# VTOL fixed-wing survey drone

**Who needs it**
- State mapping agencies and grid operators scan corridors and terrain by laser, often where there is no runway.
- They buy by tender and keep aircraft for years, so a stock wing, tail or rotor unit must fit any aircraft without rework.

**What it is**
- A battery aircraft that takes off and lands vertically and cruises on its wing at 70 to 80 km/h.
- Volume: 240 a year.

**Flight**
- Payload up to 10 kg, with total lift at least 1.25 times take-off weight.
- Two hours' flight with a 6.5 kg scanner.
- Mass with batteries and without scanner: 18.4 kg.
- Touchdown at 1 m/s on rough grass, at full load.

**Transport and rigging**
- Span no more than 4.4 m.
- Packed for a van, no piece longer than 1.75 m.
- Two people rig it without tools. A hand key is acceptable for changing the scanner.

**Scanner interface**
- Envelope 260 x 140 x 120 mm (length, width, height).
- Four M5 screws on a 100 mm square, on top.
- It looks down and to both sides.
- 12 V, 5 A, data and a timing pulse.
- Scanners differ in weight, so balance must be adjustable.
- The scanner must be isolated from vibration.
- It needs centimetre position, and a heading that does not depend on a compass.

**Safety and environment**
- A person on the ground can make all propeller drives dead by hand, whatever the software does.
- One broken wire in that circuit must not stop the drives in flight.
- Flies in light rain and dust.

The designer's answer:

**Hover is what costs**

I start with energy. With 10 kg of payload I expect about 32 kg at take-off, or 314 N. Hovering at 30 kg takes about 112 A at 44.4 V. Two 23 Ah packs with a fifth in reserve give 36.8 Ah, so a plain multirotor would stay up for 20 minutes. On a wing I estimate 16 A. After 4.6 Ah for hover and transition, 32 Ah remain, which is two hours.

Could the lift rotors tilt and pull in cruise? A 660 mm propeller that lifts well has a pitch of about 216 mm. At its 5,400 rpm limit it advances 19.4 m/s, and 75 km/h is 20.8 m/s, so little pull would be left. I therefore fix four lift rotors and add a 508 x 305 mm pusher. The four idle drives cost 2 kg in cruise, but nothing has to tilt.

Each lift rotor gives 110 N, so the lift is 440 / 314 = 1.4 times the weight. The motors are rated at 2.4 N m and peak at 3.8. At full load I expect hover slightly above the rating, so hover has to stay short. The pusher takes at most 710 W in cruise. At 4,500 rpm that is about 1.5 N m, against 2.0 rated. Full throttle asks 2.6 to 3.05 N m, close to its 3.1 peak, so that is for seconds only.

**Everything balances about one station**

I measure y aft. The rotors stand at y = -776 and 445, whose middle is -165. The main spar crosses at -160 and the payload plate is centred on -165. Scanner weight therefore hardly shifts the balance, and three sets of M5 holes 25 mm apart trim the rest. The booms stand 630 mm out, which leaves just over 200 mm between disc and fuselage. The rear discs begin only 10 mm behind the trailing edge, which keeps the booms short.

The wing spans 3,914 mm with about 1.35 m² of area. At 32 kg it needs a lift coefficient of 0.88 at 75 km/h and 1.0 at 70, which is high and leaves little before the stall. A one-piece half wing would be 1.83 m long and break the packing limit, so I joint it 985 mm out. The whole fuselage would be 1.92 m, so the tail comes off at y = 625. The longest packed piece is then the fuselage, at 1.56 m with the fin that fairs its tail foot. A V-tail needs two panels and two servos where a cross tail needs three panels.

**Tubes carry, skins shape**

Both rotors of a boom lift 220 N, 500 mm outboard of the root. That is 110 N m in the 30 x 27 mm carbon joiner, or 125 MPa. Level flight at 32 kg asks about the same there, and about 130 MPa in the 18 x 16 mm outer spar. A 3 g gust would bring both near 390 MPa, so I want a proof load on the joints.

The boom's socket tube is 7075, 32 mm with a 1.1 mm wall. Its weakest section is the 18 mm hole where the leads enter. There 55 N m acts on about 7,200 mm⁴, which gives some 120 MPa before the local peak at the hole's edge. Fatigue there, over years of take-offs, has yet to be worked out. Each 30 mm arm plugs 70 mm into the socket. Two dogs set its angle and a knurled collar draws it home.

In the fuselage, two 4 mm plywood side beams run past the neck between battery hatch and payload bay. I estimate 29 MPa in them in a 1 m/s touchdown with the rotors cut, and 57 MPa at one notch, where the glued deck helps. Birch plywood bears only some 30 to 45 MPa in its plane, so that notch needs a doubler before it is tested.

The aircraft stands on two feet at y = -550, about 520 mm apart, and on a tail foot at 598. Each front leg carries about 105 N at rest. With a 236 mm lever on a 54 x 5 mm section of 7075, less two 5.5 mm bolt holes, that is about 140 MPa. The same touchdown multiplies it by about 3.5, to the 500 MPa at which 7075 yields, so the bow must grow wider. The 14 x 1 mm tail strut has no spring: 160 N sideways at its foot makes about 350 MPa at the belly. It needs a stouter tube and a sprung foot.

**Twenty shells an aircraft**

Carbon sandwich shells would be lightest. But there are 20 large shells, so 4,800 a year, each laid up and cured by hand. I vacuum-form them in ABS, 0.7 mm for wing and tail and 1.1 mm for the fuselage, and pay in mass. The fuselage splits on its centre plane with 2° of draft at the keel, and the wing stubs are formed with it. Thin wing skins would buckle alone, so moulded foam lattices with 1° of draft back them.

Frames and ribs are laser-cut 3 mm birch plywood; tabs and slots set the fuselage's core square. Pod halves run at 1,920 a year and hinge brackets at 2,400, which suits injection moulding; the two tail fairings are moulded too. Cups, catches, wells and boom fairings are sintered PA12, since most are one or two an aircraft and follow curved skin. Collars, sleeves, saddles and motor mounts are turned or milled 6061. I buy the carbon tube, motors, controllers, servos, packs and avionics.

An aileron is 815 x 75 mm. With a hinge coefficient of 0.25 at 75 km/h it needs 0.25 x 266 x 0.061 x 0.075 = 0.3 N m. The servo is rated at 1.0, and arm and horn are both 20 mm, so the ratio is 1:1.

**The scanner and its way out**

The scanner is screwed to a 2.5 mm plate on the bench. Keyholes in the plate pass over four thumb nuts, the plate slides 16 mm aft and hangs, and the nuts lift it onto seats from which it cannot slide. Each bolt runs through two rubber bushes, and the weight squeezes the upper one, so a torn bush drops nothing. At 10 kg each bolt carries 25 N, against bushes rated for 200 N. A 105 mm opening across the belly gives the view. With 80 mm, even centred under the plate, an edge would come within 15 mm of the scanner's middle when it hangs in the front or rear holes. The longer opening also admits more air, and with it more rain and dust, so the boards sit above the deck. They still need a coat of acrylic varnish, all but their sockets, and splash covers over the windows in their trays.

**Power, stop and leads**

Full throttle draws 273 A, or 137 A a pack, through 200 A fuses and plugs. A latching button under the nose works the main switch for all five drives, independently of the flight controller. Any two of its three poles keep the drives live, so one broken core ends no flight. With only two poles in parallel, a short across one would keep them live with the button set to stop. The vote is hard-wired on the power board, as three branches in parallel that each need two poles. The button lies between the front discs, so it isolates a stopped aircraft. It is no emergency stop for turning rotors; the radio does that. That radio works through the flight controller, so a hand-held stop with its own receiver must open the main switch from clear of the discs, and close it only when the button is set to run. Neither a lost link nor one broken wire may trip or undo it, and the switch has yet to be tested breaking 273 A.

Lift power goes through a connector at each wing root, along the foam cores and down into the booms. The boards sit on two trays with slack leads; with the packs unplugged and bay cover and payload plate off, each tray comes down after four screws, and its other plugs are then pulled. Two satellite antennas 741 mm apart give heading.

**Assembly**

Deck, frames and beams are glued into a core, which is laid in one taped fuselage half and closed with the other. Wing panels are built on their spars. Lock pins and cups are glued against masters, so that spares fit. In the field, eight thumb screws hold wings and tail, and four collars hold the arms.

**Check against the brief**

- Lift reserve 1.25: not shown for the whole flight. Full-throttle thrust gives 1.4 at 32 kg, but 1.25 takes 98 N a rotor, and thrust falls with the packs' voltage. It has to be measured with only the reserve left. Hover heating at 10 kg is to be tested.
- Two hours with 6.5 kg: to be tested; the sum leaves no margin beyond the reserve.
- Cruise at 70 to 80 km/h: to be tested, after the stall speed at 32 kg is worked out.
- 18.4 kg: missed. I estimate 14.0 kg of airframe, 1.5 of leads and 6.5 of packs, or 22 kg. Lighter shells are the first remedy. All twenty weigh little over 3 kg and 3.6 kg must go, so frames, cores and sintered pieces need a weight budget too.
- Span 4.4 m: met, 3.91 m. Packed length 1.75 m: met, 1.56 m.
- Rigging without tools: met. The bay cover takes a hex key.
- Scanner envelope: met, with about 130 mm of height at its lower rear edges and 152 mm between the thumb nuts.
- Screw pattern, supply and data: met.
- Balance: adjustable, but a 25 mm step with 10 kg shifts it by only 25 x 10 / 32 = 8 mm. Whether that is enough depends on the aircraft's own balance, still to be worked out.
- View, for a scanner that looks out from its middle: met in all three sets of holes, with at least 25 mm from that line to the opening's edges.
- Vibration isolation, position and heading: to be tested.
- Touchdown at 1 m/s: missed by the sums for notch and legs; to be tested once these and the tail strut are stronger.
- Hand isolation: met with the rotors at rest; missed while they turn, when the button is out of safe reach.
- Single broken wire: met.
- Light rain and dust: to be tested once the boards are varnished and covered, because of the open belly.
- Interchangeable spares: to be tested across a batch.
- 240 a year: the processes suit it as drawn, but lighter shells must still be found that need no lay-up by hand.

The lighter shells, the weight budget, the hand-held stop, the varnish and splash covers, the stronger notch and legs, and the stouter tail strut with its sprung foot are not in the model that follows, and hold up its release.

design.py (build123d, millimetres) builds the pieces and their assembly, and ends with product, the parts list, where each made piece names the folder of its shop programs. Its other words: bodies: what moves as one, the first standing still; joins: how the copies of a body hold; joints: a tree, each at 0 in the pose drawn; loops: pins that close a linkage; cables: drawn only; order: each copy with the way it comes from, and how far; show: about six seconds of the product at work; carries: the load of its use; yearly: how many are made in a year; spec: the ratings, loads, sizes and flows of such a product; drives: what moves each axis; tools: tool points with their payload; balances: it walks, flies, swims or balances. Part 1 of 5:

FILE: design.py
"""Fixed-wing survey drone: four lift rotors on two booms, a pusher, ailerons and a V-tail."""

import math
from bisect import bisect
from collections import namedtuple
from functools import cache
from itertools import accumulate

from build123d import *


# ---------------------------------------------------------------- sizes
# x runs to the left wing tip, y aft, z up. Paired pieces are drawn for the left side.
PLY = 3  # frames and ribs
BOND = 0.13  # glue line under a formed skin
PLAY = 0.2  # of tabs in slots and tubes in holes
GLUE_FIT = 0.1  # of turned and milled pieces on and in tubes
SLIDE_FIT = 0.1  # of a tube's end in its seat
SEAM = 0.08  # each half stops this short of its parting
GAP = 0.5  # round hatches and at field joints

# Fuselage: y, half width, belly, spine, height of the widest line, fullness above and below it
HULL = [
    (-815, 34, 288, 356, 322, 2, 2),
    (-765, 62, 271, 383, 322, 2.1, 2.1),
    (-690, 88, 258, 415, 326, 2.1, 2.2),
    (-560, 110, 245, 461, 336, 2.2, 2.3),
    (-430, 121, 240, 488, 350, 2.3, 2.4),
    (-320, 125, 240, 497, 360, 2.5, 2.5),
    (-200, 127, 242, 497, 366, 2.6, 2.5),
    (0, 128, 248, 486, 370, 2.6, 2.5),
    (150, 124, 256, 470, 370, 2.6, 2.5),
    (300, 108, 263, 452, 368, 2.5, 2.4),
    (460, 85, 269, 434, 362, 2.4, 2.3),
    (625, 65, 276, 414, 350, 2.3, 2.2),
    (810, 49, 285, 386, 335, 2.1, 2.1),
    (1000, 32, 288, 352, 320, 2, 2),
]
NOSE_TIP, NOSE_Y, TAIL_JOINT, TAIL_Y, TAIL_END = -850, HULL[0][0], 625, HULL[-1][0], 1070
NOSE_Z, TAIL_Z, HULL_TOP = HULL[0][4], HULL[-1][4], max(row[3] for row in HULL)
HULL_WALL = 1.1
KEEL_DRAFT = 2  # the halves meet in a shallow ridge
PRINT_WALL, MOULD_WALL = 1.1, 1.4  # sintered and moulded shells
BAY_FRONT, BAY_REAR, BAY_TOP, BAY_CORNER = -342, 117, 404, 36
WINDOW_Y, WINDOW_LENGTH, WINDOW_TOP = -162.5, 105, 270  # the scanner looks out across the belly, from any of its three places
BAY_LOCK_Y, BAY_LOCK_Z, BAY_LOCK_X = (-290, 65), 397, 120  # where the screws bear
KEEPER_LENGTH, KEEPER_HEIGHT, KEEPER_CORNER, KEEPER_NOSE = 44, 12, 3, 8  # a slim plate in the bay's top edge, with the screw near its outer end
KEEPER_FLOOR, KEEPER_LAP = 3.9, 6
BAY_VENTS, BAY_VENT_Z, BAY_VENT_D = (-246, -120), 310, 5
# y, z: the front corner of a hatch's side seam; its locks lie so far along it, and its rim reaches so far under it
Hatch = namedtuple("Hatch", "y z slope length corner locks skirt")
BATTERY_HATCH = Hatch(-699, 375, 15, 344, 14, (35, 316), 7)
REAR_HATCH = Hatch(222, 449, -6.5, 222, 0, (14, 208), 5)
HATCH_SEAL, SEAL_SQUEEZE, RIM_LEDGE, RIM_FLANGE, RIM_WALL, RIM_GUTTER = (5, 2), 0.35, 7, 5, 1.2, 0.8
SEAM_TAPE = 25, 0.3  # width and thickness
FIREWALL_Y, NOSE_FRAME_Y, BATTERY_FRAME_Y, MAIN_FRAME_Y = -776.5, -716, -598.5, -364.5
BAY_FRAME_Y, TRAY_FRAME_Y, TAIL_FRAME_Y = 120, (214, 452), TAIL_JOINT + GAP - 1.5 * PLY
SPLICE_SPAN, SPLICE_WIDTH = (30, 330), 20
DECK_Z, WEB_X, FLOOR_Z = 404, 70, 282
CHEEK_X, CHEEK_THICK, CHEEK_END, CHEEK_CHORD, CHEEK_STRUT = 79.5, 4, -128, 22, 14  # the side beams of the nose, and the widths of their members
TAB = 16
LONGERON_X, LONGERON_Z = 41, 344
ANTENNA_Y, ANTENNA_D, ANTENNA_HEIGHT = (-219, 522), 26, 52
CHIN_Y = -630
SCOOP_Y, SCOOP_Z = 878, 304
CONE_DRAIN = 730, 296, 5  # y, z, diameter

# Wing and tail, each in its own plane: X along the span, Y aft, Z across the chord plane.
# lead, trail: the edges at the root and their slopes; rake: where the tip starts to curve back, how far, and how late
Panel = namedtuple("Panel", "root tip lead trail rake thick camber")
WING = Panel(130, 1957, (0, 0.056), (450, -0.061), (1680, 208, 4), 0.115, 0.04)
TAIL = Panel(112, 646, (649, 0.226), (950, 0), (440, 152, 3), 0.10, 0)
WING_PLACE = Pos(0, -315, 447) * Rot(-1.5, 0, 0)
TAIL_PLACE = Pos(0, 0, 325) * Rot(0, -41, 0)
SKIN = 0.7
WING_JOINT = 985
WING_TIP_RIB, TAIL_TIP_RIB, OUTER_SPAR_END = 1808, 527, 1570
CORE_WALL, CORE_NOSE, CORE_END, CORE_CORNER, CORE_BAY = 4.5, 10, 0.94, 3, 170  # the foam lattices, whose walls are thinnest at the upper skin, and which end at this part of the chord
CORE_DRAFT = 1  # from the chord plane, where their moulds part
SPAR_Y, SPAR_Z, REAR_SPAR_Y, REAR_SPAR_Z, TAIL_SPAR_Y = 155, 12, 250, 16, 785
SPAR, JOINER, OUTER_SPAR, TAIL_SPAR, TIE = (32, 1), (30, 1.5), (18, 1), (12, 0.7), (10, 1)  # diameter, wall
JOINER_REACH, OUTER_REACH, TAIL_REACH = 145, 150, 100  # into their sockets
SEAT_D = 30  # the bore of the main spars, and of the boom sockets' ends
CABLE_Y, CABLE_Z, TAIL_CABLE_Y, WING_WAY, SERVO_WAY = 208, 14, 835, 22, 10
DOUBLER, DOWEL, DOWEL_Y, SPAR_SCREW_AT = (60, 38), (4, 12), 700, 25
ROOT_LOCKS = ((92, 16), (284, 12))  # Y and Z of the lock pins
PIN_D, PIN_REACH, PIN_SHANK, LOCK_AT, LOCK_FLOOR = 10, 32, 20, 23, 9
CUP_LENGTH, CUP_WIDTH, CUP_CORNER, CUP_WALL, CUP_FLOOR = 40, 24, 8, 1.5, 3.9
CUP, ROOT_CUP = (CUP_LENGTH, CUP_WIDTH), (56, 36)
# The wing's root blend: a place along the chord, and how far over and under the root section the blend meets the fuselage's side
ROOT_BLEND = [(0, 28, 28), (0.05, 21, 23), (0.15, 12, 20), (0.35, 6.5, 19), (0.55, 9, 20), (0.75, 14, 21), (0.9, 18, 22), (1, 19, 24)]
BLEND_FORE, BLEND_AFT, BLEND_DRAFT = 42, 50, 2  # how far it runs on past the edges, and its draft at the wing
BLEND_SINK = 0.15  # it runs out this far under the fuselage's skin
PITOT_X, PITOT_Z, PITOT_TIP, PITOT_FOOT = 1250, -19, 35, 125

# Control surfaces: a round nose and two flats. start: the hinge line's inner end along the span; horn: along the hinge
Surface = namedtuple("Surface", "panel start length chord height nose horn hinges travel")
AILERON = Surface(WING, 986.5, 815, 75, 7.3, 9.5, 417, 3, 20)
RUDDER = Surface(TAIL, 113, 410, 70, 0, 7, 190, 2, 25)
SURFACE_SKIN = 0.6
HINGE_D, LUG, HINGE_PLAY, HINGE_FLOAT, WEB_AHEAD, COVE = 3, 3, 0.3, 1.2, 12.5, 6.5
BRACKET_TENON, BRACKET_PIN, BRACKET_TAIL = 6, (2, 10), 5  # the tenon runs on past the web, and is pinned there
SERVO_AHEAD, ARM, CLEVIS_LENGTH = 65, 20, 19
SERVO_SIZE, SERVO_SHAFT, SERVO_BACK = (15, 36, 30), 9, 6  # its output lies 9 from one end, its top 6 from the arm
SERVO_LUGS = ((-SERVO_SHAFT - 4, -15), (SERVO_SIZE[1] - SERVO_SHAFT + 4, -15))
BAY_OPENING = (-38, 8, -SERVO_AHEAD - 18, -SERVO_AHEAD + 36)  # along and across the hinge, from the horn
COVER_LAP, COVER_THICK, FRAME_LAP, FRAME_DEPTH, TAPPING = 8, 1.2, 5, 2.5, 9.5
BLISTER = [(-91, 4, 5), (-86, 8, 13), (-76, 10.5, 19), (-62, 11.5, 21), (-47, 11, 20.5), (-32, 10, 19.5)]  # across the hinge, half width, depth
BLADE_THICK, NOTCH_PAST, HINGE_INSET, HORN_TENON, HORN_EYE, RIB_RIM = 2.5, 0.5, 7, (10, 22), 2.05, 4.5

# Booms
BOOM_X, BOOM_Z, FRONT_ROTOR_Y, REAR_ROTOR_Y = 630, 416, -776, 445
SOCKET, ARM_TUBE = (32, 1.1), (30, 0.8)
SOCKET_Y, ARM_REACH = (-325, 157), 70
SADDLE_Y, SADDLE_D, SADDLE_THICK, SADDLE_TOP = (-225, -10), 38, 8, 39
SADDLE_SCREW_Z = (26, 34)  # over the boom's axis
SLEEVE_D, SLEEVE_LENGTH, COLLAR_D, COLLAR_LENGTH, RING_LENGTH, LIP = 36, 26, 40, 25, 6, 3
DOG = 8, 2.5  # width and height of the two that keep an arm from turning
CLOCK_PIN, SADDLE_PIN, PIN_PLAY = (1.5, 3), (3, 24), 0.05  # they set each glued joint between wing and rotor square
SLEEVE_PIN_AT, MOUNT_PIN_AT = 18, 15  # from the ends of socket and arm
RIVET, RIVET_AT = (3, 1.1), 48  # diameter and grip; it stands so far from the socket, and keeps a loosened collar near it
ARM_KEYS = 0, 45, 90, 135  # each arm's connector is turned its own way, so that it mates at one station only
INDEX_SCREW, INDEX_BACK, PLUG_FLANGE, PLUG_GAP = (3, 4), 10, 2, 1  # a set screw holds each half at its angle and depth; with the arm home, a gap stays between them
MOUNT_REACH, MOUNT_PLUG, TONGUE = 58, 30, 6
MOTOR_PCD, PROP_PCD, CONTROLLER_PITCH = 30, 23, 46  # four M4, four M3 and two M3 screws
LIFT_D, LIFT_HEIGHT, CRUISE_D, CRUISE_HEIGHT = 92, 37, 60, 48
POD_D, POD_TOP, POD_BOTTOM, POD_NECK = 106, 24, -20, 108
LIFT_PROP, PUSHER_PROP = (660, 216, 8), (508, 305, 10)  # diameter, pitch, hub thickness
PROP_ANGLE, PUSHER_ANGLE = 39, -3

# Landing gear
LEG_Y, LEG_TOP, LEG_THICK, LEG_RAKE, LEG_WIDTH = -450, 235, 5, 100, (54, 28)
LEG_FLAT, LEG_KNEE, LEG_BOW, LEG_FOOT = (26, 8), (25, 35), (820, 20), 20  # flats; radius and angle of the knee and of the bow
LEG_BOLTS = (30, 32)
FIN_Y, FIN_FOOT, STRUT = 598, 10, (14, 1)

# Equipment
PACK, PACK_Y, PAD = (75, 185, 118), -497.5, 3
STRAP_Y, STRAP_WIDTH, STRAP_THICK = (-545, -450), 20, 1.5
POWER_BOARD, POWER_BOARD_Y = (124, 104), -302
CONVERTER_BOARD, CONVERTER_BOARD_Y = (124, 110), 43
BOARD_THICK, BOARD_INSET, BOARD_CORNER, SPACER = 1.6, 5, 3, 6
AUTOPILOT_Y, RECEIVER_Y, RADIO_Y, PUSHER_CONTROLLER_Y, SWITCH_Y = -92, -205, 292, 385, -746
WELL_DEPTH, WELL_WALL, WELL_FLANGE = 14, 1.4, 4
SWITCH_WELL_D, SWITCH_DEPTH, SWITCH_D, BUTTON_D, BUTTON_TRAVEL = 34, 8, 22, 19, 2.5
# Trays: front and rear edge, half width, and where their screws stand across and along
Tray = namedtuple("Tray", "span half x rows")
POWER_TRAY, AVIONICS_TRAY, RADIO_TRAY = Tray((-356, -177), 70, 77.5, (-335, -195)), Tray((-175, 101), 70, 77.5, (-155, 70)), Tray((250, 334), 40, 28, (257, 327))
DECK_OPENING, BOSS = 64, (12, 14, 10)
DAMPER_X, DAMPER_Y, PAYLOAD_THICK, PAYLOAD_PITCH, PAYLOAD_STEP = 84, (-255, -75), 2.5, 100, 25
DAMPER, DAMPER_NECK, DAMPER_SLEEVE, DAMPER_WASHER = (18, 10), 10, (4.2, 6, 22), (4.3, 20, 1)  # the sleeve is 1 shorter than the stack
THUMB_NUT, THUMB_NUT_TRAVEL, KEYHOLE_SEAT, KEYHOLE_SLIDE = (16, 4), 3, 8.3, 16  # DIN 467 M4; the seat takes the corners of a thin M4 nut
TAIL_PLUG_Z, PAYLOAD_SOCKET_Z, COMPASS_Z = 382, 387, 344
COMBO, SERVO_PLUG, PACK_PLUG, TRUNK_PLUG, FEED_PLUG = (38, 14), (18, 8), (34, 16), (22, 11), (16, 8)  # the connectors' faces
DRIVE_PLUG, PHASE_PLUG = (22, 9), (18, 8)  # at the motors' controllers
PLUG_DEPTH, PACK_PLUG_DEPTH, DRIVE_PLUG_DEPTH, PLUG_NOSE = 14, 28, 10, 7  # of their bodies, and of what enters the socket
BATTERY_PLUG_X, BATTERY_PLUG_Z = 34, DECK_Z + SPACER + BOARD_THICK + PACK_PLUG[1] / 2
RECEIVER, RADIO, CRUISE_CONTROLLER, AUTOPILOT, COMPASS = (64, 46, 14), (72, 52, 18), (34, 72, 14), (46, 94, 22), (36, 36, 10)
CONTROLLER_FINS = 7, 1.6, 10  # count, thickness, height
UNIT_INSET, FOAM = 4, 5
WASHERS = {3: (3.2, 7, 0.5), 4: (4.3, 9, 0.8)}  # bore, outside, thickness


# ---------------------------------------------------------------- places
def aim(origin, z_dir, x_dir=None):
    return Location(Plane(origin, x_dir, z_dir))


def across(place):
    """The same place on the right side."""
    p = Plane(place)
    return aim((-p.origin.X, p.origin.Y, p.origin.Z), (-p.z_dir.X, p.z_dir.Y, p.z_dir.Z), (p.x_dir.X, -p.x_dir.Y, -p.x_dir.Z))


def both(*places):
    """Left and right of each place, in turn."""
    return [q for p in places for q in (p, across(p))]


def point(place, x=0, y=0, z=0):
    return (place * Pos(x, y, z)).position


def way(place, x=0, y=0, z=0):
    return (point(place, x, y, z) - place.position).normalized()


def polar(diameter, count, start=45):
    return [(diameter / 2 * math.cos(math.radians(start + k * 360 / count)), diameter / 2 * math.sin(math.radians(start + k * 360 / count))) for k in range(count)]


def corners(width, length, y=0):
    return [(sx * width / 2, y + sy * length / 2) for sx in (1, -1) for sy in (1, -1)]


def block(x0, x1, y0, y1, z0, z1):
    return Solid.make_box(x1 - x0, y1 - y0, z1 - z0, Plane((x0, y0, z0)))


def rod(diameter, a, b):
    a, b = Vector(a), Vector(b)
    return Solid.make_cylinder(diameter / 2, (b - a).length, Plane(a, z_dir=b - a))


def along(span, count=12):
    return [span[0] + (span[1] - span[0]) * k / count for k in range(count + 1)]


def spline(points):
    return Edge.make_spline(points, parameters=list(range(len(points))))


def closed(curve, *points):
    """A wire of the curve and straight lines from its end, through the points, back to its start."""
    path = [curve @ 1, *map(Vector, points), curve @ 0]
    return Wire([curve, *(Edge.make_line(a, b) for a, b in zip(path, path[1:]))])


def mirrored(shape):
    with BuildPart() as part:
        add(shape.mirror(Plane.YZ))
    return part.part


def smooth(rows, at):
    """The values between rows, on curves that pass through them and never overshoot."""
    k = min(max(bisect([r[0] for r in rows], at) - 1, 0), len(rows) - 2)
    rate = lambda i, c: (rows[i + 1][c] - rows[i][c]) / (rows[i + 1][0] - rows[i][0])

    def slope(i, c):
        if i in (0, len(rows) - 1):
            end, inner = (0, 1) if i == 0 else (i - 1, i - 2)
            return rate(end, c) + (rate(end, c) - rate(inner, c)) * 0.4
        p, q = rate(i - 1, c), rate(i, c)
        return 2 * p * q / (p + q) if p * q > 0 else 0

    h = rows[k + 1][0] - rows[k][0]
    t = (at - rows[k][0]) / h
    return [(1 + 2 * t) * (1 - t) ** 2 * rows[k][c] + t * (1 - t) ** 2 * h * slope(k, c) + t * t * (3 - 2 * t) * rows[k + 1][c] + t * t * (t - 1) * h * slope(k + 1, c) for c in range(1, len(rows[0]))]


def stations(start, end, count, swing):
    """Places between start and end at even steps along the curve swing()."""
    fine = [start + (end - start) * k / 400 for k in range(401)]
    run = [0, *accumulate(math.hypot(b - a, swing(b) - swing(a)) for a, b in zip(fine, fine[1:]))]
    spots = [(bisect(run, s := run[-1] * k / count) - 1, s) for k in range(1, count)]
    return [start, *(fine[i] + (fine[i + 1] - fine[i]) * (s - run[i]) / (run[i + 1] - run[i]) for i, s in spots), end]


# ---------------------------------------------------------------- the fuselage's form
def hull_point(y, turn):
    """The skin at y, turn degrees round from the spine."""
    half, belly, spine, mid, above, below = smooth(HULL, y)
    s, c = math.sin(math.radians(turn)), math.cos(math.radians(turn))
    high, power = (spine - mid, above) if c > 0 else (belly - mid, below)
    r = (abs(s) ** power + abs(c) ** power) ** (-1 / power)
    lean = math.tan(math.radians(KEEL_DRAFT)) * half * abs(s) * c * c * math.copysign(1, c)
    return Vector(half * r * s, y, mid + high * r * abs(c) - lean)


def hull_normal(y, turn):
    a, b = max(turn - 0.5, 0), min(turn + 0.5, 180)
    return (hull_point(y, b) - hull_point(y, a)).cross(hull_point(y + 1, turn) - hull_point(y - 1, turn)).normalized()


def hull_side(y, inset=0.0, count=20):
    """The left half of the section at y, from spine to belly, inset square to the skin."""
    points = []
    for k in range(count + 1):
        turn = 180 * k / count
        p, n = hull_point(y, turn), hull_normal(y, turn)
        flat = Vector(n.X if 0 < k < count else 0, 0, n.Z)
        points.append(p - flat * (inset / flat.length**2))
    return points


def hull_at(y, inset=0.0, x=None, z=None, below=False):
    """The point of the section at y that has this height z, or this x on the upper or lower side."""
    points = hull_side(y, inset, 180)
    points = points if x is None else points[:89:-1] if below else points[:91]
    off = (lambda p: z - p.Z) if x is None else (lambda p: p.X - x)
    a, b = next((a, b) for a, b in zip(points, points[1:]) if off(a) <= 0 <= off(b))
    return a + (b - a) * (off(a) / (off(a) - off(b)))


def hull_turn(y, z):
    """How far round from the spine the skin at y has this height."""
    low, high = 0, 180
    while high - low > 1e-4:
        turn = (low + high) / 2
        low, high = (turn, high) if hull_point(y, turn).Z > z else (low, turn)
    return low


def hull_outline(y, inset):
    left = hull_side(y, inset)
    return Wire([spline(left), spline([Vector(-p.X, p.Y, p.Z) for p in left[::-1]])])


def hull_stations(start, end):
    return stations(start, end, max(round((end - start) / 35), 8), lambda y: 2 * smooth(HULL, y)[0])


@cache
def hull(start, end, inset=0.0):
    """The solid fuselage between two stations."""
    return Solid.make_loft([hull_outline(y, inset) for y in hull_stations(start, end)])


@cache
def half_hull(start, end, inset=0.0, skirt=4):
    """Its left half, which runs on past the parting by a skirt."""
    sides = [hull_side(y, inset) for y in hull_stations(start, end)]
    return Solid.make_loft([closed(spline(s), s[-1] + Vector(-skirt, 0, -skirt / 20), s[0] + Vector(-skirt, 0, skirt / 20)) for s in sides])


def hatch_place(hatch):
    return Pos(0, hatch.y, hatch.z) * Rot(hatch.slope, 0, 0)


def hatch_room(hatch, gap=0.0):
    """The room over a hatch's seam, in the hatch's place."""
    with BuildSketch(Plane.YZ.offset(-150)) as outline:
        with Locations((hatch.length / 2, gap)):
            Rectangle(hatch.length - 2 * gap, 150, align=(Align.CENTER, Align.MIN))
        if hatch.corner:
            fillet(outline.vertices().group_by(Axis.Y)[0], hatch.corner - gap)
    return Solid.extrude(outline.sketch.face(), (300, 0, 0))


def hatch_crown(hatch, along):
    """How high the spine stands over the side seam, so far along the hatch."""
    height = 0
    for _ in range(8):
        p = point(hatch_place(hatch), 0, along, height)
        height += smooth(HULL, p.Y)[2] - p.Z
    return height


def bay_outline(grow=0.0):
    """The payload bay, seen from the side."""
    with BuildSketch(Plane.YZ) as outline:
        with Locations(((BAY_FRONT + BAY_REAR) / 2, BAY_TOP - 100)):
            Rectangle(BAY_REAR - BAY_FRONT + 2 * grow, 200 + 2 * grow)
        fillet(outline.vertices().group_by(Axis.Y)[-1], BAY_CORNER + grow)
    return outline.sketch


# ---------------------------------------------------------------- the form of wing and tail
def lead(panel, x):
    start, back, power = panel.rake
    return panel.lead[0] + panel.lead[1] * (x - panel.root) + back * (max(x - start, 0) / (panel.tip - start)) ** power


def trail(panel, x):
    return panel.trail[0] + panel.trail[1] * (x - panel.root)


def foil(panel, u, side):
    """Height of the upper (1) or lower (-1) side over the chord, at u along it; both as parts of the chord."""
    thick = 5 * panel.thick * (0.2969 * math.sqrt(u) - 0.126 * u - 0.3516 * u**2 + 0.2843 * u**3 - 0.1036 * u**4)
    return 4 * panel.camber * u * (1 - u) * (1.2 - u / 2) + side * thick


def foil_side(panel, x, side, out=SKIN, count=16, end=1.0):
    """One side of the section at x, from nose to tail, so far outside the skin's inner face."""
    swept = math.hypot(1, lead(panel, x + 0.5) - lead(panel, x - 0.5))
    nose = lead(panel, x) + SKIN * swept
    chord, points = trail(panel, x) - nose, []
    for k in range(count + 1):
        u = end * (k / count) ** 2
        rise = (foil(panel, u + 1e-4, side) - foil(panel, u, side)) / 1e-4
        normal = Vector(0, -1, 0) if k == 0 else Vector(0, -side * rise, side).normalized()
        lift = side * SEAM * u
        points.append(Vector(x, nose + u * chord + out * normal.Y * (swept if normal.Y < 0 else 0), chord * foil(panel, u, side) + lift + out * normal.Z))
    return points


def skin_height(panel, x, y, side, out=0.0):
    points = foil_side(panel, x, side, out, 120)
    a, b = next((a, b) for a, b in zip(points, points[1:]) if a.Y <= y <= b.Y)
    return a.Z + (b.Z - a.Z) * (y - a.Y) / (b.Y - a.Y)


def span_stations(panel, start, end):
    return [start, end] if end <= panel.rake[0] else stations(start, end, 30, lambda x: 2 * lead(panel, x))


@cache
def half_panel(panel, side, start, end, out=SKIN, skirt=3, overrun=0.0):
    """The upper or lower half of a panel as a solid, which runs on past the chord plane by a skirt."""
    sides = [foil_side(panel, x, side, out) for x in span_stations(panel, start, end)]
    return Solid.make_loft([closed(spline(s), (s[-1].X, s[-1].Y + overrun, -side * skirt), (s[0].X, s[0].Y - skirt / 30, -side * skirt)) for s in sides], len(sides) == 2)


def foil_outline(upper, lower):
    return closed(spline(upper[::-1] + lower[1:]))


@cache
def whole_panel(panel, start, end, out=SKIN):
    """A straight stretch of a panel as a solid."""
    return Solid.make_loft([foil_outline(*(foil_side(panel, x, s, out, end=1 if out > 0 else 0.92) for s in (1, -1))) for x in (start, end)], True)


def bare_skin(panel, side, start, end):
    """A formed skin, trimmed at its rim; at the tip it closes on the other one."""
    def curve(x, out):
        nose, *rest = foil_side(panel, x, side, out)
        return spline([nose + Vector(0, 0, side * SEAM), *rest])

    def section(x):
        outer, inner = curve(x, SKIN), curve(x, 0)
        return Wire([outer, Edge.make_line(outer @ 1, inner @ 1), inner, Edge.make_line(inner @ 0, outer @ 0)])

    if end < panel.tip:
        return Solid.make_loft([section(start), section(end)], True)
    wall = Solid.make_loft([closed(curve(x, SKIN), (x, trail(panel, x), side * SEAM)) for x in (end - SKIN, end)], True)
    return Solid.make_loft([section(x) for x in span_stations(panel, start, end - SKIN)]) + wall


def oval(y, half, bottom, top, power=2, mid=0):
    """A section across Y: an ellipse below mid, and as full as power says above it."""
    points = []
    for k in range(24):
        s, c = math.sin(k * math.pi / 12), -math.cos(k * math.pi / 12)
        n, high = (power, top - mid) if c > 0 else (2, mid - bottom)
        r = (abs(s) ** n + abs(c) ** n) ** (-1 / n)
        points.append((half * r * s, y, mid + high * r * c))
    return Wire([Edge.make_spline(points, periodic=True, parameters=list(range(25)))])


BRIDGE_STEPS = along((0, 1), 10)


def bridge(start, heading, end, normal):
    """Points of a fillet that leaves start along the heading, and runs out at end into the surface that has this normal."""
    corner = start + heading * ((end - start).dot(normal) / heading.dot(normal))
    return [start * (1 - t) ** 2 + corner * (2 * t * (1 - t)) + end * t**2 for t in BRIDGE_STEPS]


def ring_wire(points):
    """A smooth closed wire in two halves, so that a loft can't twist it."""
    half = len(points) // 2
    start, middle = ((points[k + 1] - points[k - 1]) * (2 / 3) - (points[k + 2] - points[k - 2]) / 12 for k in (0, half))
    runs = (points[: half + 1], [start, middle]), ([*points[half:], points[0]], [middle, start])
    return Wire([Edge.make_spline(list(run), ways, parameters=list(range(half + 1)), scale=False) for run, ways in runs])


def blend(bridges, first, last):
    """The solid inside a ring of fillets. Each end closes on a point inside the body that it joins, or flat."""
    rings = [ring_wire(points) for points in zip(*bridges)]
    ends = [Shell.make_loft([ring, Vertex(*apex)], True) if apex else Face(ring) for ring, apex in ((rings[0], first), (rings[-1], last))]
    return Solid(Shell([face for skin_ in (Shell.make_loft(rings), *ends) for face in skin_.faces()]))


STUB_END, STUB_OVERRUN = WING.root - GAP, 2  # the fuselage is formed on past its root face, and trimmed
STUB_WELD = 7, 0.22  # the two walls of the trailing edge close up over so many wall thicknesses, and over this part of the blend


def root_point(turn, inset=0.0, short=0.0):
    """On the wing's root section, turn degrees round from the trailing edge, over the top first. Inside the shell the section ends short of that edge."""
    u = (1 + math.cos(math.radians(turn))) / 2 * (1 - short / (trail(WING, WING.root) - lead(WING, WING.root)))
    upper, lower = (foil_side(WING, WING.root, side, SKIN - inset, 1, u)[u > 0] for side in (1, -1))
    p = (upper + lower) / 2 if turn == 0 else upper if turn < 180 else lower
    return point(WING_PLACE, STUB_END + STUB_OVERRUN + inset, p.Y, p.Z)


def root_blend(inset=0.0, count=60):
    """The left wing's stub, which flows into the fuselage all round."""
    bridges, shorts = [], [inset * (1 + STUB_WELD[0] * math.exp(-((t / STUB_WELD[1]) ** 4))) for t in BRIDGE_STEPS]
    for turn in along((0, 360), count)[:-1]:
        u, wave = (1 + math.cos(math.radians(turn))) / 2, math.sin(math.radians(turn))
        reach = Vector(0, BLEND_AFT * u**10 - BLEND_FORE * (1 - u) ** 8, smooth(ROOT_BLEND, u)[wave < 0] * math.tanh(3 * wave))
        _, y, z = root_point(turn) + reach
        foot, normal = (form(y, hull_turn(y, z)) for form in (hull_point, hull_normal))
        heading = Vector(-1, 0, 0) + reach.normalized() * math.tan(math.radians(BLEND_DRAFT))
        bridges.append([bridge(root_point(turn, inset, short), heading, foot - normal * (inset + BLEND_SINK), normal)[k] for k, short in enumerate(shorts)])
    return blend(bridges, None, point(WING_PLACE, WEB_X / 2, CABLE_Y, -40))


@cache
def winged_hull(past, inset=0.0, skirt=4):
    """The left half of the fuselage with its wing stub, run on past both ends."""
    return half_hull(NOSE_Y - past, TAIL_JOINT + past, inset, skirt) + root_blend(inset)


def hinge_place(surface):
    """On the hinge line's inner end, in the panel's plane: X along the hinge, Y aft."""
    panel, sweep = surface.panel, math.atan(surface.panel.trail[1])
    return Pos(surface.start, trail(panel, surface.start) - surface.chord / math.cos(sweep), surface.height) * Rot(0, 0, math.degrees(sweep))


def hinge_stations(surface):
    first = HINGE_INSET + HINGE_PLAY + LUG / 2
    return [first + (surface.length - 2 * first) * k / (surface.hinges - 1) for k in range(surface.hinges)]


def hinge_gaps(surface):
    """Each bracket's place and its play to either side: one locates the surface, the others let it grow."""
    return [(x, HINGE_PLAY if k == surface.hinges - 2 else HINGE_FLOAT) for k, x in enumerate(hinge_stations(surface))]


def horn_place(surface):
    return hinge_place(surface) * Pos(surface.horn, 0, 0)


def droop(surface):
    """The surface's middle plane falls from the hinge to the trailing edge by this angle."""
    return math.degrees(math.atan(surface.height / surface.chord))


# ---------------------------------------------------------------- where things sit
SEAT = HULL_WALL + BOND  # from the outside of the fuselage to what is glued in it

RING = TIE[0] + 5  # printed round a longeron or a lock pin
TRAY_Z = LONGERON_Z + RING / 2
OUTER_ROOT, INNER_END, CONE_Y = WING_JOINT + GAP, WING_JOINT - GAP, TAIL_JOINT + GAP
ALONG_X = Rot(0, 90, 0)
AFT, AHEAD = Rot(-90, 0, 0), Rot(90, 0, 0)
UNDER = Rot(180, 0, 0)

# A lock pin's origin lies in the joint's face, X into the panel, Z toward its thumb screw
ROOT_PINS = [WING_PLACE * Pos(WING.root, y, z) for y, z in ROOT_LOCKS]
OUTER_PIN = WING_PLACE * Pos(OUTER_ROOT, REAR_SPAR_Y, REAR_SPAR_Z) * UNDER
TAIL_PIN = aim((LONGERON_X, CONE_Y, LONGERON_Z), (1, 0, 0), (0, 1, 0))
BAY_LOCKS = [aim((BAY_LOCK_X, y, BAY_LOCK_Z), (1, 0, 0), (0, 1, 0)) for y in BAY_LOCK_Y]
HATCH_LOCKS = [hatch_place(BATTERY_HATCH) * Pos(0, at, hatch_crown(BATTERY_HATCH, at) - 13) for at in BATTERY_HATCH.locks]
HATCH_SCREWS = [hatch_place(REAR_HATCH) * Pos(0, at, hatch_crown(REAR_HATCH, at)) for at in REAR_HATCH.locks]
CATCHES = [(p * Pos(0, 0, -CUP_FLOOR), y) for p, y in zip(HATCH_LOCKS, (NOSE_FRAME_Y, MAIN_FRAME_Y))] + [(p * Pos(0, 0, -HULL_WALL - 0.3), y) for p, y in zip(HATCH_SCREWS, TRAY_FRAME_Y)]
CATCH_DROP, CATCH_ARM, TENON = 16, (12, 8), (8, 6)
ANTENNA_PLACES = [Pos(0, y, smooth(HULL, y)[2] + 3) for y in ANTENNA_Y]
CHIN_PLACE = Pos(0, CHIN_Y, smooth(HULL, CHIN_Y)[1] - 3) * UNDER
SWITCH, CONTROLLER = (Pos(0, y, smooth(HULL, y)[1] + depth) * UNDER for y, depth in ((SWITCH_Y, SWITCH_DEPTH), (PUSHER_CONTROLLER_Y, WELL_DEPTH)))  # on the floors of their wells
ANTENNA_SHANK, INSERT_DEPTH = 12, 8
SMA_D, SMA_PITCH, SMA_FLATS, SMA_SEAT, SMA_NOSE, SMA_TAIL = 6.35, 0.706, 8, 4, 7, 16  # an SMA bulkhead jack, 1/4-36 UNS
ROTORS = both(Pos(BOOM_X, FRONT_ROTOR_Y, BOOM_Z), Pos(BOOM_X, REAR_ROTOR_Y, BOOM_Z) * Rot(0, 0, 180))
SOCKET_ENDS = both(Pos(BOOM_X, SOCKET_Y[0], BOOM_Z) * AHEAD, Pos(BOOM_X, SOCKET_Y[1], BOOM_Z) * AFT * Rot(0, 0, 180))  # Y is up
PUSHER = Pos(0, TAIL_Y + 2, TAIL_Z) * AFT
MOUNT_D, MOUNT_DEPTH, MOUNT_FLOOR, MOUNT_SCREW_AT = 58, 14, 4, 8  # the pusher's cup
CRUISE_FOOT = PUSHER * Pos(0, 0, MOUNT_FLOOR - MOUNT_DEPTH)  # the motor's foot is sunk in the cup
CROSS_TUBES = [(point(WING_PLACE, 0, SPAR_Y, SPAR_Z), JOINER[0]), *((point(WING_PLACE, 0, y, z), TIE[0]) for y, z in ROOT_LOCKS)]
WING_CABLE, CABLE_HOLE = point(WING_PLACE, 0, CABLE_Y, CABLE_Z), 25  # a trunk plug passes it
DECK_TABS, WEB_TABS, FLOOR_TABS, CHEEK_TABS = (-300, -130, -70, 90), 432, 40, (312, 356)
DECK_END_TABS, CHEEK_FOOT_TABS, SIDE_WAY, FEED_WAY = (35, 95), (-500, -405), (90, 423), (-300, 440)
CONTROLLER_SCREWS = [(0, s * (CRUISE_CONTROLLER[1] / 2 - UNIT_INSET)) for s in (1, -1)]
# The sockets that are built into controllers and cruise motor, Z pointing out of them
CRUISE_SOCKETS = [Pos(0, y, 0) * UNDER for y in (14, -14)]  # supply and throttle, then phases
PHASE_SOCKET = Pos(0, -19, 0) * UNDER


def lock_place(pin):
    """Where a lock's thumb screw bears."""
    return pin * Pos(LOCK_AT, 0, LOCK_FLOOR)


def unit_screws(size, y=0):
    return corners(size[0] - 2 * UNIT_INSET, size[1] - 2 * UNIT_INSET, y)


def board_screws(size, y=0):
    return corners(size[0] - 2 * BOARD_INSET, size[1] - 2 * BOARD_INSET, y)


def paired(*spots):
    return [(s * x, z) for x, z in spots for s in (1, -1)]


def cup_outline(grow=0.0, size=CUP):
    with BuildSketch() as outline:
        with Locations(((size[0] - CUP_LENGTH) / 2, 0)):
            RectangleRounded(size[0] + 2 * grow, size[1] + 2 * grow, CUP_CORNER + grow)
    return outline.sketch


def cup_hole(place, size=CUP):
    """The hole in a skin that a lock cup is glued into."""
    return place * Solid.extrude(cup_outline(BOND, size).face(), (0, 0, 25))


def lock_cup(place, skin, barrel=False, size=CUP):
    """A recess for a thumb screw, flush with the skin; the barrel under its floor takes a lock pin."""
    with BuildPart() as part:
        extrude(Pos(0, 0, -CUP_FLOOR) * cup_outline(0, size), 30)
        extrude(cup_outline(-CUP_WALL, size), 30, mode=Mode.SUBTRACT)
        add(skin.moved(place.inverse()), mode=Mode.INTERSECT)
        if barrel:
            start, end = -CUP_LENGTH / 2, PIN_REACH - LOCK_AT + 3
            add(rod(RING, (start, 0, -LOCK_FLOOR), (end, 0, -LOCK_FLOOR)))
            add(block(start, end, -5, 5, -LOCK_FLOOR, -1))
            add(rod(PIN_D + PLAY, (start, 0, -LOCK_FLOOR), (end, 0, -LOCK_FLOOR)), mode=Mode.SUBTRACT)
        add(rod(4.1 if barrel else 4.4, (0, 0, 1), (0, 0, -LOCK_FLOOR)), mode=Mode.SUBTRACT)
    return part.part


def tube(size, length, start=0.0):
    """Stock tube along Z."""
    with BuildPart() as part:
        with BuildSketch(Plane.XY.offset(start)):
            Circle(size[0] / 2)
            Circle(size[0] / 2 - size[1], mode=Mode.SUBTRACT)
        extrude(amount=length)
    return part.part


def telescoping(size, length, start=0.0, slides=True):
    """Stock carbon tube that is sold to slide in the next size, or to take the one below; its ends are dressed with a lead-in."""
    outer, inner, end, lead_in = (size[0] - SLIDE_FIT * slides) / 2, size[0] / 2 - size[1], start + length, 0.4
    r, mouth, other = (outer, outer - lead_in, inner) if slides else (inner, inner + lead_in, outer)
    return turned((other, start), (mouth, start), (r, start + 1), (r, end - 1), (mouth, end), (other, end))


def turned(*profile):
    """A piece of revolution about Z, from its profile's (radius, z) corners."""
    with BuildPart() as part:
        with BuildSketch(Plane.XZ):
            Polygon(*profile, align=None)
        revolve(axis=Axis.Z)
    return part.part


def seat_profile(size, reach):
    """The bored end of a tube, with its lead-in and its shoulder: radius, and depth from the end."""
    return [(SEAT_D / 2 + 0.4, 0), (SEAT_D / 2, 1), (SEAT_D / 2, reach), (size[0] / 2 - size[1], reach)]


def spigot_profile(size, reach):
    """The turned end of a tube, likewise."""
    r = (size[0] - SLIDE_FIT) / 2
    return [(r - 0.3, 0), (r, 1), (r, reach), (size[0] / 2, reach)]


def sized_tube(size, span, profile, ends=2, holes=()):
    """Stock tube along Z, cut to the profile at its lower end or at both. holes: z, diameter, and the wall that is drilled, +Y (1) or -Y (-1)."""
    (low, high), (r, reach) = span, profile[-1]
    beyond = r + (1 if r > profile[-2][0] else -1)
    scrap = turned(*profile[:-1], (beyond, reach), (beyond, 0))
    with BuildPart() as part:
        add(tube(size, high - low, low))
        add([end * scrap for end in (Pos(0, 0, low), Pos(0, 0, high) * UNDER)[:ends]], mode=Mode.SUBTRACT)
        if holes:
            add([rod(d, (0, 0, z), (0, side * size[0], z)) for z, d, side in holes], mode=Mode.SUBTRACT)
    return part.part


# ---------------------------------------------------------------- fuselage shells
def hull_near(y, inset=0.0, reach=60):
    return hull(y - reach, y + reach, inset)


@cache
def half_shell():
    return (winged_hull(2) - winged_hull(4, HULL_WALL, 5)) & block(SEAM, STUB_END, NOSE_Y, TAIL_JOINT, 0, 600)


def shell_section(x, place=Pos()):
    """The room for what is glued into the fuselage, cut across the span at x: an outline in y and z of this place."""
    plane = Plane(place * Location(Plane.YZ.offset(x)))
    return plane.to_local_coords(winged_hull(4, SEAT) & Face.make_rect(3000, 3000, plane))


def fuselage_bores():
    """Holes through the shell along z: x, y, diameter, and whether they lie in the spine."""
    spine = [(0, y, ANTENNA_SHANK + PLAY, True) for y in ANTENNA_Y]
    belly = [(0, CHIN_Y, ANTENNA_SHANK + PLAY), (0, FIN_Y, STRUT[0] + PLAY), *((x, y, 5.5) for x, y in corners(*LEG_BOLTS, LEG_Y) if x > 0)]
    return spine + [(*hole, False) for hole in belly]


def controller_prism(grow):
    """Stands through the belly round the pusher's controller, in its place."""
    with BuildSketch(Plane.XY.offset(-PLY)) as outline:
        RectangleRounded(CRUISE_CONTROLLER[0] + 2 * grow, CRUISE_CONTROLLER[1] + 2 * grow, 3 + grow)
    return Solid.extrude(outline.sketch.face(), (0, 0, 2 * WELL_DEPTH))


CONTROLLER_CUT = CONTROLLER * controller_prism(1.5 * PLAY + WELL_WALL)
SWITCH_CUT = SWITCH * rod(SWITCH_WELL_D, (0, 0, -PLY), (0, 0, 2 * WELL_DEPTH))


@cache
def make_left_fuselage_half():
    """One skin from nose to tail joint, with the wing's root blend formed in it."""
    with BuildPart() as part:
        add(half_shell())
        add([*(hatch_place(hatch) * hatch_room(hatch) for hatch in (BATTERY_HATCH, REAR_HATCH)), CONTROLLER_CUT, SWITCH_CUT], mode=Mode.SUBTRACT)
        extrude(bay_outline(), 200, both=True, mode=Mode.SUBTRACT)
        add([rod(d, (x, y, 350), (x, y, 600 if spine else 200)) for x, y, d, spine in fuselage_bores()], mode=Mode.SUBTRACT)
    return part.part


def make_right_fuselage_half():
    return mirrored(make_left_fuselage_half())


def window_outline():
    with BuildSketch(Plane.YZ) as outline:
        with Locations((WINDOW_Y, WINDOW_TOP - 50)):
            RectangleRounded(WINDOW_LENGTH, 100, 10)
    return outline.sketch


def keeper_prism(place, grow=0.0):
    """Stands through the bay's side at a lock, and runs on above its top edge."""
    y = place.position.Y
    middle = y - math.copysign(KEEPER_LENGTH / 2 - KEEPER_NOSE, y - WINDOW_Y)
    with BuildSketch(Plane.YZ.offset(BAY_LOCK_X - 10)) as outline:
        with Locations((middle, BAY_TOP - GAP)):
            RectangleRounded(KEEPER_LENGTH + 2 * grow, 2 * (KEEPER_HEIGHT + grow), KEEPER_CORNER + grow)
    return Solid.extrude(outline.sketch.face(), (30, 0, 0))


@cache
def make_left_bay_half():
    with BuildPart() as part:
        add(half_shell())
        extrude(bay_outline(-GAP), 200, both=True, mode=Mode.INTERSECT)
        extrude(window_outline(), 200, both=True, mode=Mode.SUBTRACT)
        add([keeper_prism(p, BOND) for p in BAY_LOCKS] + [rod(BAY_VENT_D, (0, y, BAY_VENT_Z), (200, y, BAY_VENT_Z)) for y in BAY_VENTS], mode=Mode.SUBTRACT)
    return part.part


def make_right_bay_half():
    return mirrored(make_left_bay_half())


def hatch_hull(hatch, inset=0.0):
    return hull(hatch.y - 40, hatch.y + hatch.length + 40, inset).moved(hatch_place(hatch).inverse())


def hatch_shell(hatch, holes):
    with BuildPart() as part:
        add(hatch_hull(hatch))
        add(hatch_room(hatch, GAP), mode=Mode.INTERSECT)
        add(hatch_hull(hatch, HULL_WALL), mode=Mode.SUBTRACT)
        add([h.moved(hatch_place(hatch).inverse()) for h in holes], mode=Mode.SUBTRACT)
    return part.part


def make_battery_hatch():
    return hatch_shell(BATTERY_HATCH, [cup_hole(p * Rot(0, 0, 90)) for p in HATCH_LOCKS])


def make_rear_hatch():
    return hatch_shell(REAR_HATCH, [p * rod(4.5, (0, 0, -5), (0, 0, 5)) for p in HATCH_SCREWS])


SEAL_FLOOR = HULL_WALL + HATCH_SEAL[1] * (1 - SEAL_SQUEEZE)  # under the outside of the fuselage


def hatch_prism(hatch, sides, ends, depth=None):
    """Stands through a hatch's opening, in the hatch's place, grown at the sides and at the ends."""
    def edge(at):
        seam = point(hatch_place(hatch), 0, at)
        return Vector(hull_at(seam.Y, HULL_WALL, z=seam.Z).X + sides, at, -(depth or hatch.skirt))

    left = [edge(at) for at in along((-ends, hatch.length + ends))]
    right = [Vector(-p.X, p.Y, p.Z) for p in left[::-1]]
    return Solid.extrude(Face(Wire([spline(left), Edge.make_line(left[-1], right[0]), spline(right), Edge.make_line(right[-1], left[0])])), (0, 0, 150))


def hatch_rim(hatch, front, rear):
    """Glued inside the opening, between two frames; its sunk ledge runs all round and carries the seal."""
    between = block(-150, 150, front + PLY / 2, rear - PLY / 2, 300, 600).moved(hatch_place(hatch).inverse())
    with BuildPart() as part:
        add(hatch_hull(hatch, SEAT) & hatch_prism(hatch, RIM_FLANGE, 2 * RIM_FLANGE))
        add(hatch_hull(hatch, SEAL_FLOOR + RIM_WALL), mode=Mode.SUBTRACT)
        add(hatch_prism(hatch, 0, 0, RIM_GUTTER) - hatch_hull(hatch, SEAL_FLOOR), mode=Mode.SUBTRACT)
        add(hatch_prism(hatch, -RIM_LEDGE, -RIM_LEDGE), mode=Mode.SUBTRACT)
        add(between, mode=Mode.INTERSECT)
    return part.part


def hatch_seal(hatch):
    """Foam tape on the ledge, drawn as thick as it is before the hatch squeezes it."""
    outer, inner = HATCH_SEAL[0] + 1 - RIM_LEDGE, 1 - RIM_LEDGE
    with BuildPart() as part:
        add(hatch_hull(hatch, SEAL_FLOOR - HATCH_SEAL[1]) & hatch_prism(hatch, outer, outer))
        add([hatch_hull(hatch, SEAL_FLOOR), hatch_prism(hatch, inner, inner)], mode=Mode.SUBTRACT)
    return part.part


def make_battery_hatch_rim():
    return hatch_rim(BATTERY_HATCH, NOSE_FRAME_Y, MAIN_FRAME_Y)


def make_rear_hatch_rim():
    return hatch_rim(REAR_HATCH, *TRAY_FRAME_Y)


def make_battery_hatch_seal():
    return hatch_seal(BATTERY_HATCH)


def make_rear_hatch_seal():
    return hatch_seal(REAR_HATCH)


def seam_tape(start, end, spine, clear=PLY):
    """Laid along the spine or belly of a left half, between two frames or fittings; when cured, it is the flange that the right half is glued on."""
    (width, thick), first, last = SEAM_TAPE, start + clear, end - clear
    with BuildPart() as part:
        add(hull(start - PLY, end + PLY, SEAT) & block(-width / 2, width / 2, first, last, *((330, 600) if spine else (200, 330))))
        add(hull(start - PLY, end + PLY, SEAT + thick), mode=Mode.SUBTRACT)
        for y in (y for y in (ANTENNA_Y if spine else [CHIN_Y]) if first < y < last):
            add(rod(ANTENNA_SHANK + 1, (0, y, 200), (0, y, 600)), mode=Mode.SUBTRACT)
    return part.part


def make_upper_cap_tape():
    return seam_tape(NOSE_Y + CONE_LAP, FIREWALL_Y, True)


def make_nose_tape():
    return seam_tape(FIREWALL_Y, NOSE_FRAME_Y, True)


def make_spine_tape():
    return seam_tape(MAIN_FRAME_Y, BAY_FRAME_Y, True)


def make_upper_waist_tape():
    return seam_tape(BAY_FRAME_Y, TRAY_FRAME_Y[0], True)


def make_rear_spine_tape():
    return seam_tape(TRAY_FRAME_Y[1], TAIL_FRAME_Y, True)


def make_lower_cap_tape():
    return seam_tape(NOSE_Y + CONE_LAP, FIREWALL_Y, False)


def make_chin_tape():
    return seam_tape(NOSE_FRAME_Y, BATTERY_FRAME_Y, False)


def make_front_gear_tape():
    return seam_tape(BATTERY_FRAME_Y, LEG_Y - LEG_SADDLE[1] / 2, False)


def make_rear_gear_tape():
    return seam_tape(LEG_Y + LEG_SADDLE[1] / 2, MAIN_FRAME_Y, False)


def make_lip_tape():
    return seam_tape(MAIN_FRAME_Y + PLY / 2, BAY_FRONT, False, GAP)


def make_lower_waist_tape():
    return seam_tape(BAY_FRAME_Y, TRAY_FRAME_Y[0], False)


def make_belly_tape():
    return seam_tape(TRAY_FRAME_Y[0], CONTROLLER_FLANGE[0], False)


def make_rear_belly_tape():
    return seam_tape(TRAY_FRAME_Y[1], FIN_Y - STRUT_SEAT[1] / 2, False)


def make_front_bay_tape():
    return seam_tape(BAY_RIB_Y[0], WINDOW_Y - WINDOW_LENGTH / 2, False)


def make_rear_bay_tape():
    return seam_tape(WINDOW_Y + WINDOW_LENGTH / 2, BAY_RIB_Y[1], False)


def make_upper_cone_tape():
    return seam_tape(CONE_FRAME_Y, SPAR_FRAME_Y, True)

def make_lower_cone_tape():
    return seam_tape(CONE_FRAME_Y, SPAR_FRAME_Y, False)


def make_upper_end_tape():
    return seam_tape(SPAR_FRAME_Y, CONE_END_Y - CONE_LAP, True)


def make_lower_end_tape():
    return seam_tape(SPAR_FRAME_Y, CONE_END_Y - CONE_LAP, False)


def hull_cup(place):
    return lock_cup(place, hull_near(round(place.position.Y)))


def make_front_hatch_cup():
    return hull_cup(HATCH_LOCKS[0] * Rot(0, 0, 90))


def make_rear_hatch_cup():
    return hull_cup(HATCH_LOCKS[1] * Rot(0, 0, 90))


def bay_keeper(place):
    """Flush in the bay's skin, with a flange glued behind it; its boss bears on a lug of the deck, and sinks the screw's head."""
    skin_ = lambda inset: hull_near(round(place.position.Y), inset)
    boss = place * rod(KEEPER_HEIGHT - 1.4, (0, 0, -KEEPER_FLOOR), (0, 0, 10))
    with BuildPart() as part:
        add(keeper_prism(place) & skin_(0))
        add(keeper_prism(place, KEEPER_LAP) & skin_(SEAT))
        add(skin_(SEAT + RIM_WALL) - boss, mode=Mode.SUBTRACT)
        split(bisect_by=Plane.XY.offset(BAY_TOP - GAP), keep=Keep.BOTTOM)
        add(place * turned((0, -KEEPER_FLOOR), (2.2, -KEEPER_FLOOR), (2.2, 0), (4, 0), (4, 10), (0, 10)), mode=Mode.SUBTRACT)
    return part.part


@cache
def make_left_front_bay_keeper():
    return bay_keeper(BAY_LOCKS[0])


def make_right_front_bay_keeper():
    return mirrored(make_left_front_bay_keeper())


@cache
def make_left_rear_bay_keeper():
    return bay_keeper(BAY_LOCKS[1])


def make_right_rear_bay_keeper():
    return mirrored(make_left_rear_bay_keeper())


def catch(seat, frame_y):
    """A boss with an insert under a hatch's screw, on an arm that is tenoned into a frame."""
    reach = frame_y - seat.position.Y
    face = reach - math.copysign(PLY / 2, reach)
    upright = Location((0, 0, 0), seat.orientation)
    with BuildPart() as part:
        add(upright * rod(CATCH_ARM[0] - 1, (0, 0, 0), (0, 0, -CATCH_DROP)))
        add(block(-CATCH_ARM[0] / 2, CATCH_ARM[0] / 2, *sorted((point(upright, z=-CATCH_DROP).Y - math.copysign(6, reach), face)), -CATCH_DROP - CATCH_ARM[1] / 2, -CATCH_DROP + CATCH_ARM[1] / 2))
        with Locations((0, reach, -CATCH_DROP)):
            Box(TENON[0], PLY, TENON[1])
        add(upright * rod(5, (0, 0, 0), (0, 0, -INSERT_DEPTH - 2)), mode=Mode.SUBTRACT)
    return part.part


def make_nose_catch():
    return catch(*CATCHES[0])


def make_main_catch():
    return catch(*CATCHES[1])


def make_front_tray_catch():
    return catch(*CATCHES[2])


def make_rear_tray_catch():
    return catch(*CATCHES[3])


def make_bay_lug():
    """Hangs from the deck and takes a screw of the bay; Z runs along the screw, Y up."""
    rise, depth = DECK_Z - BAY_LOCK_Z, 12
    with BuildPart() as part:
        with BuildSketch():
            Circle(6)
            Rectangle(12, rise, align=(Align.CENTER, Align.MIN))
        extrude(amount=-depth)
        with Locations((0, rise + PLY / 2, -depth / 2)):
            Box(TENON[0], PLY, TENON[1])
        Hole(2.5, INSERT_DEPTH + 2)
    return part.part


def frame(y, top=None, slots=(), holes=(), windows=(), inset=SEAT):
    """A plywood frame that fits the shell at y. slots, windows: x, z, width, height; holes: x, z, diameter."""
    narrow = y + PLY / 2 * (1 if y > -100 else -1)
    with BuildPart() as part:
        with BuildSketch(Plane.XZ):
            add(Plane.XZ.to_local_coords(Face(hull_outline(narrow, inset))).translate((0, 0, narrow)))
            if top:
                with Locations((0, top)):
                    Rectangle(300, 200, align=(Align.CENTER, Align.MIN), mode=Mode.SUBTRACT)
            for x, z, width, height in slots:
                with Locations((x, z)):
                    Rectangle(width + PLAY, height + PLAY, mode=Mode.SUBTRACT)
            for x, z, diameter in holes:
                with Locations((x, z)):
                    Circle(diameter / 2, mode=Mode.SUBTRACT)
            for x, z, width, height in windows:
                with Locations((x, z)):
                    RectangleRounded(width, height, 0.4 * min(width, height), mode=Mode.SUBTRACT)
        extrude(amount=PLY / 2, both=True)
    return part.part


def each(spots, *size):
    return [(*spot, *size) for spot in paired(*spots)]


def catch_slot(k):
    return 0, CATCHES[k][0].position.Z - CATCH_DROP, *TENON


FLOOR_SLOTS = each([(FLOOR_TABS, FLOOR_Z - PLY / 2)], TAB, PLY)
CHEEK_SLOTS = each([(CHEEK_X, z) for z in CHEEK_TABS], CHEEK_THICK, TAB)
CHEEK_WAYS = each([(CHEEK_X, DECK_Z + PLY + 50)], CHEEK_THICK, 100)  # open at the top
DECK_SLOTS = each([(x, DECK_Z + PLY / 2) for x in DECK_END_TABS], TAB, PLY) + each([(WEB_X, WEB_TABS - 8)], PLY, TAB)
LONGERON_HOLES = each([(LONGERON_X, LONGERON_Z)], TIE[0] + PLAY)


def splice_notches(y):
    """Open to both sides of a frame."""
    inner = hull_at(y + PLY / 2, SEAT, z=DECK_Z + 2 * PLY).X - SPLICE_WIDTH
    return each([(inner + SPLICE_WIDTH, DECK_Z + 1.5 * PLY)], 2 * SPLICE_WIDTH, PLY)


def make_firewall():
    """Closes the nose, and carries the compass."""
    return frame(FIREWALL_Y, windows=[(0, 302, 60, 28)])


def make_nose_frame():
    return frame(NOSE_FRAME_Y, slots=[catch_slot(0)], windows=[(0, 327, 116, 90)])


def make_battery_frame():
    return frame(BATTERY_FRAME_Y, 388, FLOOR_SLOTS + CHEEK_SLOTS, each([(92, 334)], 15), [(0, 308, 124, 32)])


def make_main_frame():
    plugs = each([(BATTERY_PLUG_X, BATTERY_PLUG_Z)], PACK_PLUG[0] + 1, PACK_PLUG[1] + 1)
    return frame(MAIN_FRAME_Y, None, [*FLOOR_SLOTS, *CHEEK_WAYS, *DECK_SLOTS, *plugs, catch_slot(1)], [], [(0, 342, 128, 96), (0, 260, 70, 16), *each([(102, 350)], 18, 70)])


def make_bay_frame():
    holes = LONGERON_HOLES + each([SIDE_WAY], 20) + [(0, PAYLOAD_SOCKET_Z, 20)]
    return frame(BAY_FRAME_Y, None, DECK_SLOTS + splice_notches(BAY_FRAME_Y), holes, [(0, 436, 100, 36), *each([(57, 377)], 76, 32), (0, 303, 140, 52)])


def make_front_tray_frame():
    return frame(TRAY_FRAME_Y[0], None, [catch_slot(2), *splice_notches(TRAY_FRAME_Y[0])], LONGERON_HOLES, [(0, 396, 156, 66), (0, 304, 126, 52)])


def make_rear_tray_frame():
    return frame(TRAY_FRAME_Y[1], None, [catch_slot(3)], LONGERON_HOLES, [(0, 383, 108, 42), (0, 308, 88, 48)])


def make_tail_frame():
    """The cone's spigot bears on its whole face, so the lock pins take the tail's pitching moment as a pull, 60 mm from either edge."""
    return frame(TAIL_FRAME_Y, None, [(0, TAIL_PLUG_Z, *COMBO)], LONGERON_HOLES, [(0, 326, 52, 66)])


BAY_RIB_Y = BAY_FRONT + GAP + PLY / 2 + 0.5, BAY_REAR - GAP - PLY / 2 - 0.5


def make_front_bay_rib():
    return frame(BAY_RIB_Y[0], 374, windows=each([(46, 322)], 76, 76))


def make_rear_bay_rib():
    return frame(BAY_RIB_Y[1], 374, windows=each([(44, 328)], 72, 66))


DECK_SPAN = MAIN_FRAME_Y + PLY / 2, BAY_FRAME_Y - PLY / 2
FLOOR_SPAN = BATTERY_FRAME_Y + PLY / 2, MAIN_FRAME_Y - PLY / 2
BOARD_SCREWS = board_screws(POWER_BOARD, POWER_BOARD_Y), board_screws(CONVERTER_BOARD, CONVERTER_BOARD_Y)
DAMPERS = paired(*((DAMPER_X, y) for y in DAMPER_Y))
BAY_LUG_X = BAY_LOCK_X - KEEPER_FLOOR - 0.1


def tray_screws(*trays):
    return paired(*((tray.x, y) for tray in trays for y in tray.rows))


def make_deck():
    """Roofs the payload bay; two trays close its opening from below."""
    edge = [(hull_at(y, SEAT, z=DECK_Z + PLY).X, y) for y in along(DECK_SPAN)]
    with BuildPart() as part:
        with BuildSketch():
            with BuildLine():
                Spline(*edge)
                Spline(*[(-x, y) for x, y in edge])
                Line(*paired(edge[0]))
                Line(*paired(edge[-1]))
            make_face()
            with Locations(*paired(*((x, y) for x in DECK_END_TABS for y in (MAIN_FRAME_Y, BAY_FRAME_Y)))):
                Rectangle(TAB, PLY)
            with Locations(*paired(*((WEB_X, y) for y in DECK_TABS))):
                Rectangle(PLY + PLAY, TAB + PLAY, mode=Mode.SUBTRACT)
            with Locations(*paired(*((BAY_LUG_X - 6, y) for y in BAY_LOCK_Y))):
                Rectangle(TENON[1] + PLAY, TENON[0] + PLAY, mode=Mode.SUBTRACT)
            front, rear = POWER_TRAY.span[0], AVIONICS_TRAY.span[1]
            with Locations((0, (front + rear) / 2)):
                RectangleRounded(2 * DECK_OPENING, rear - front, 4, mode=Mode.SUBTRACT)
            for y, length in ((-318, 44), (-165, 120), (-10, 70)):
                with Locations(*paired((100, y))):
                    SlotOverall(length, 22, rotation=90, mode=Mode.SUBTRACT)
            with Locations(*tray_screws(POWER_TRAY, AVIONICS_TRAY)):
                Circle(2.25, mode=Mode.SUBTRACT)
            with Locations(*DAMPERS):
                Circle(DAMPER_NECK / 2, mode=Mode.SUBTRACT)
        extrude(amount=PLY)
    return part.part


def make_deck_splice():
    """Lapped on the deck's edge and glued to the skin; carries the deck's pull past the end of the bay, into the closed shell."""
    edge = [(hull_at(y, SEAT, z=DECK_Z + 2 * PLY).X, y) for y in along(SPLICE_SPAN)]
    inner = [(x - SPLICE_WIDTH, y) for x, y in edge]
    with BuildPart() as part:
        with BuildSketch():
            with BuildLine():
                Spline(*edge)
                Spline(*inner)
                Line(edge[0], inner[0])
                Line(edge[-1], inner[-1])
            make_face()
        extrude(amount=PLY / 2, both=True)
    return part.part


def tray_plate(tray, holes, windows):
    """After four screws it hangs on the slack of its leads, where their plugs are pulled. holes: x, y, diameter; windows: x, y, width, length."""
    with BuildPart() as part:
        with BuildSketch():
            with Locations((0, sum(tray.span) / 2)):
                RectangleRounded(2 * tray.half, tray.span[1] - tray.span[0], 4)
            if tray.x > tray.half:
                with Locations(*[(0, y) for y in tray.rows]):
                    SlotCenterToCenter(2 * tray.x, 16)
            for x, y, diameter in [*holes, *((x, y, 4.5) for x, y in tray_screws(tray))]:
                with Locations((x, y)):
                    Circle(diameter / 2, mode=Mode.SUBTRACT)
            for x, y, width, length in windows:
                with Locations((x, y)):
                    RectangleRounded(width, length, min(0.4 * width, 0.4 * length, 10), mode=Mode.SUBTRACT)
        extrude(amount=PLY)
    return part.part


def for_m3(*spots):
    return [(x, y, 3.4) for x, y in spots]


def make_power_tray():
    return tray_plate(POWER_TRAY, for_m3(*BOARD_SCREWS[0], *unit_screws(RECEIVER, RECEIVER_Y)), [(0, POWER_BOARD_Y + 3, 98, 88), (0, RECEIVER_Y, 40, 30)])
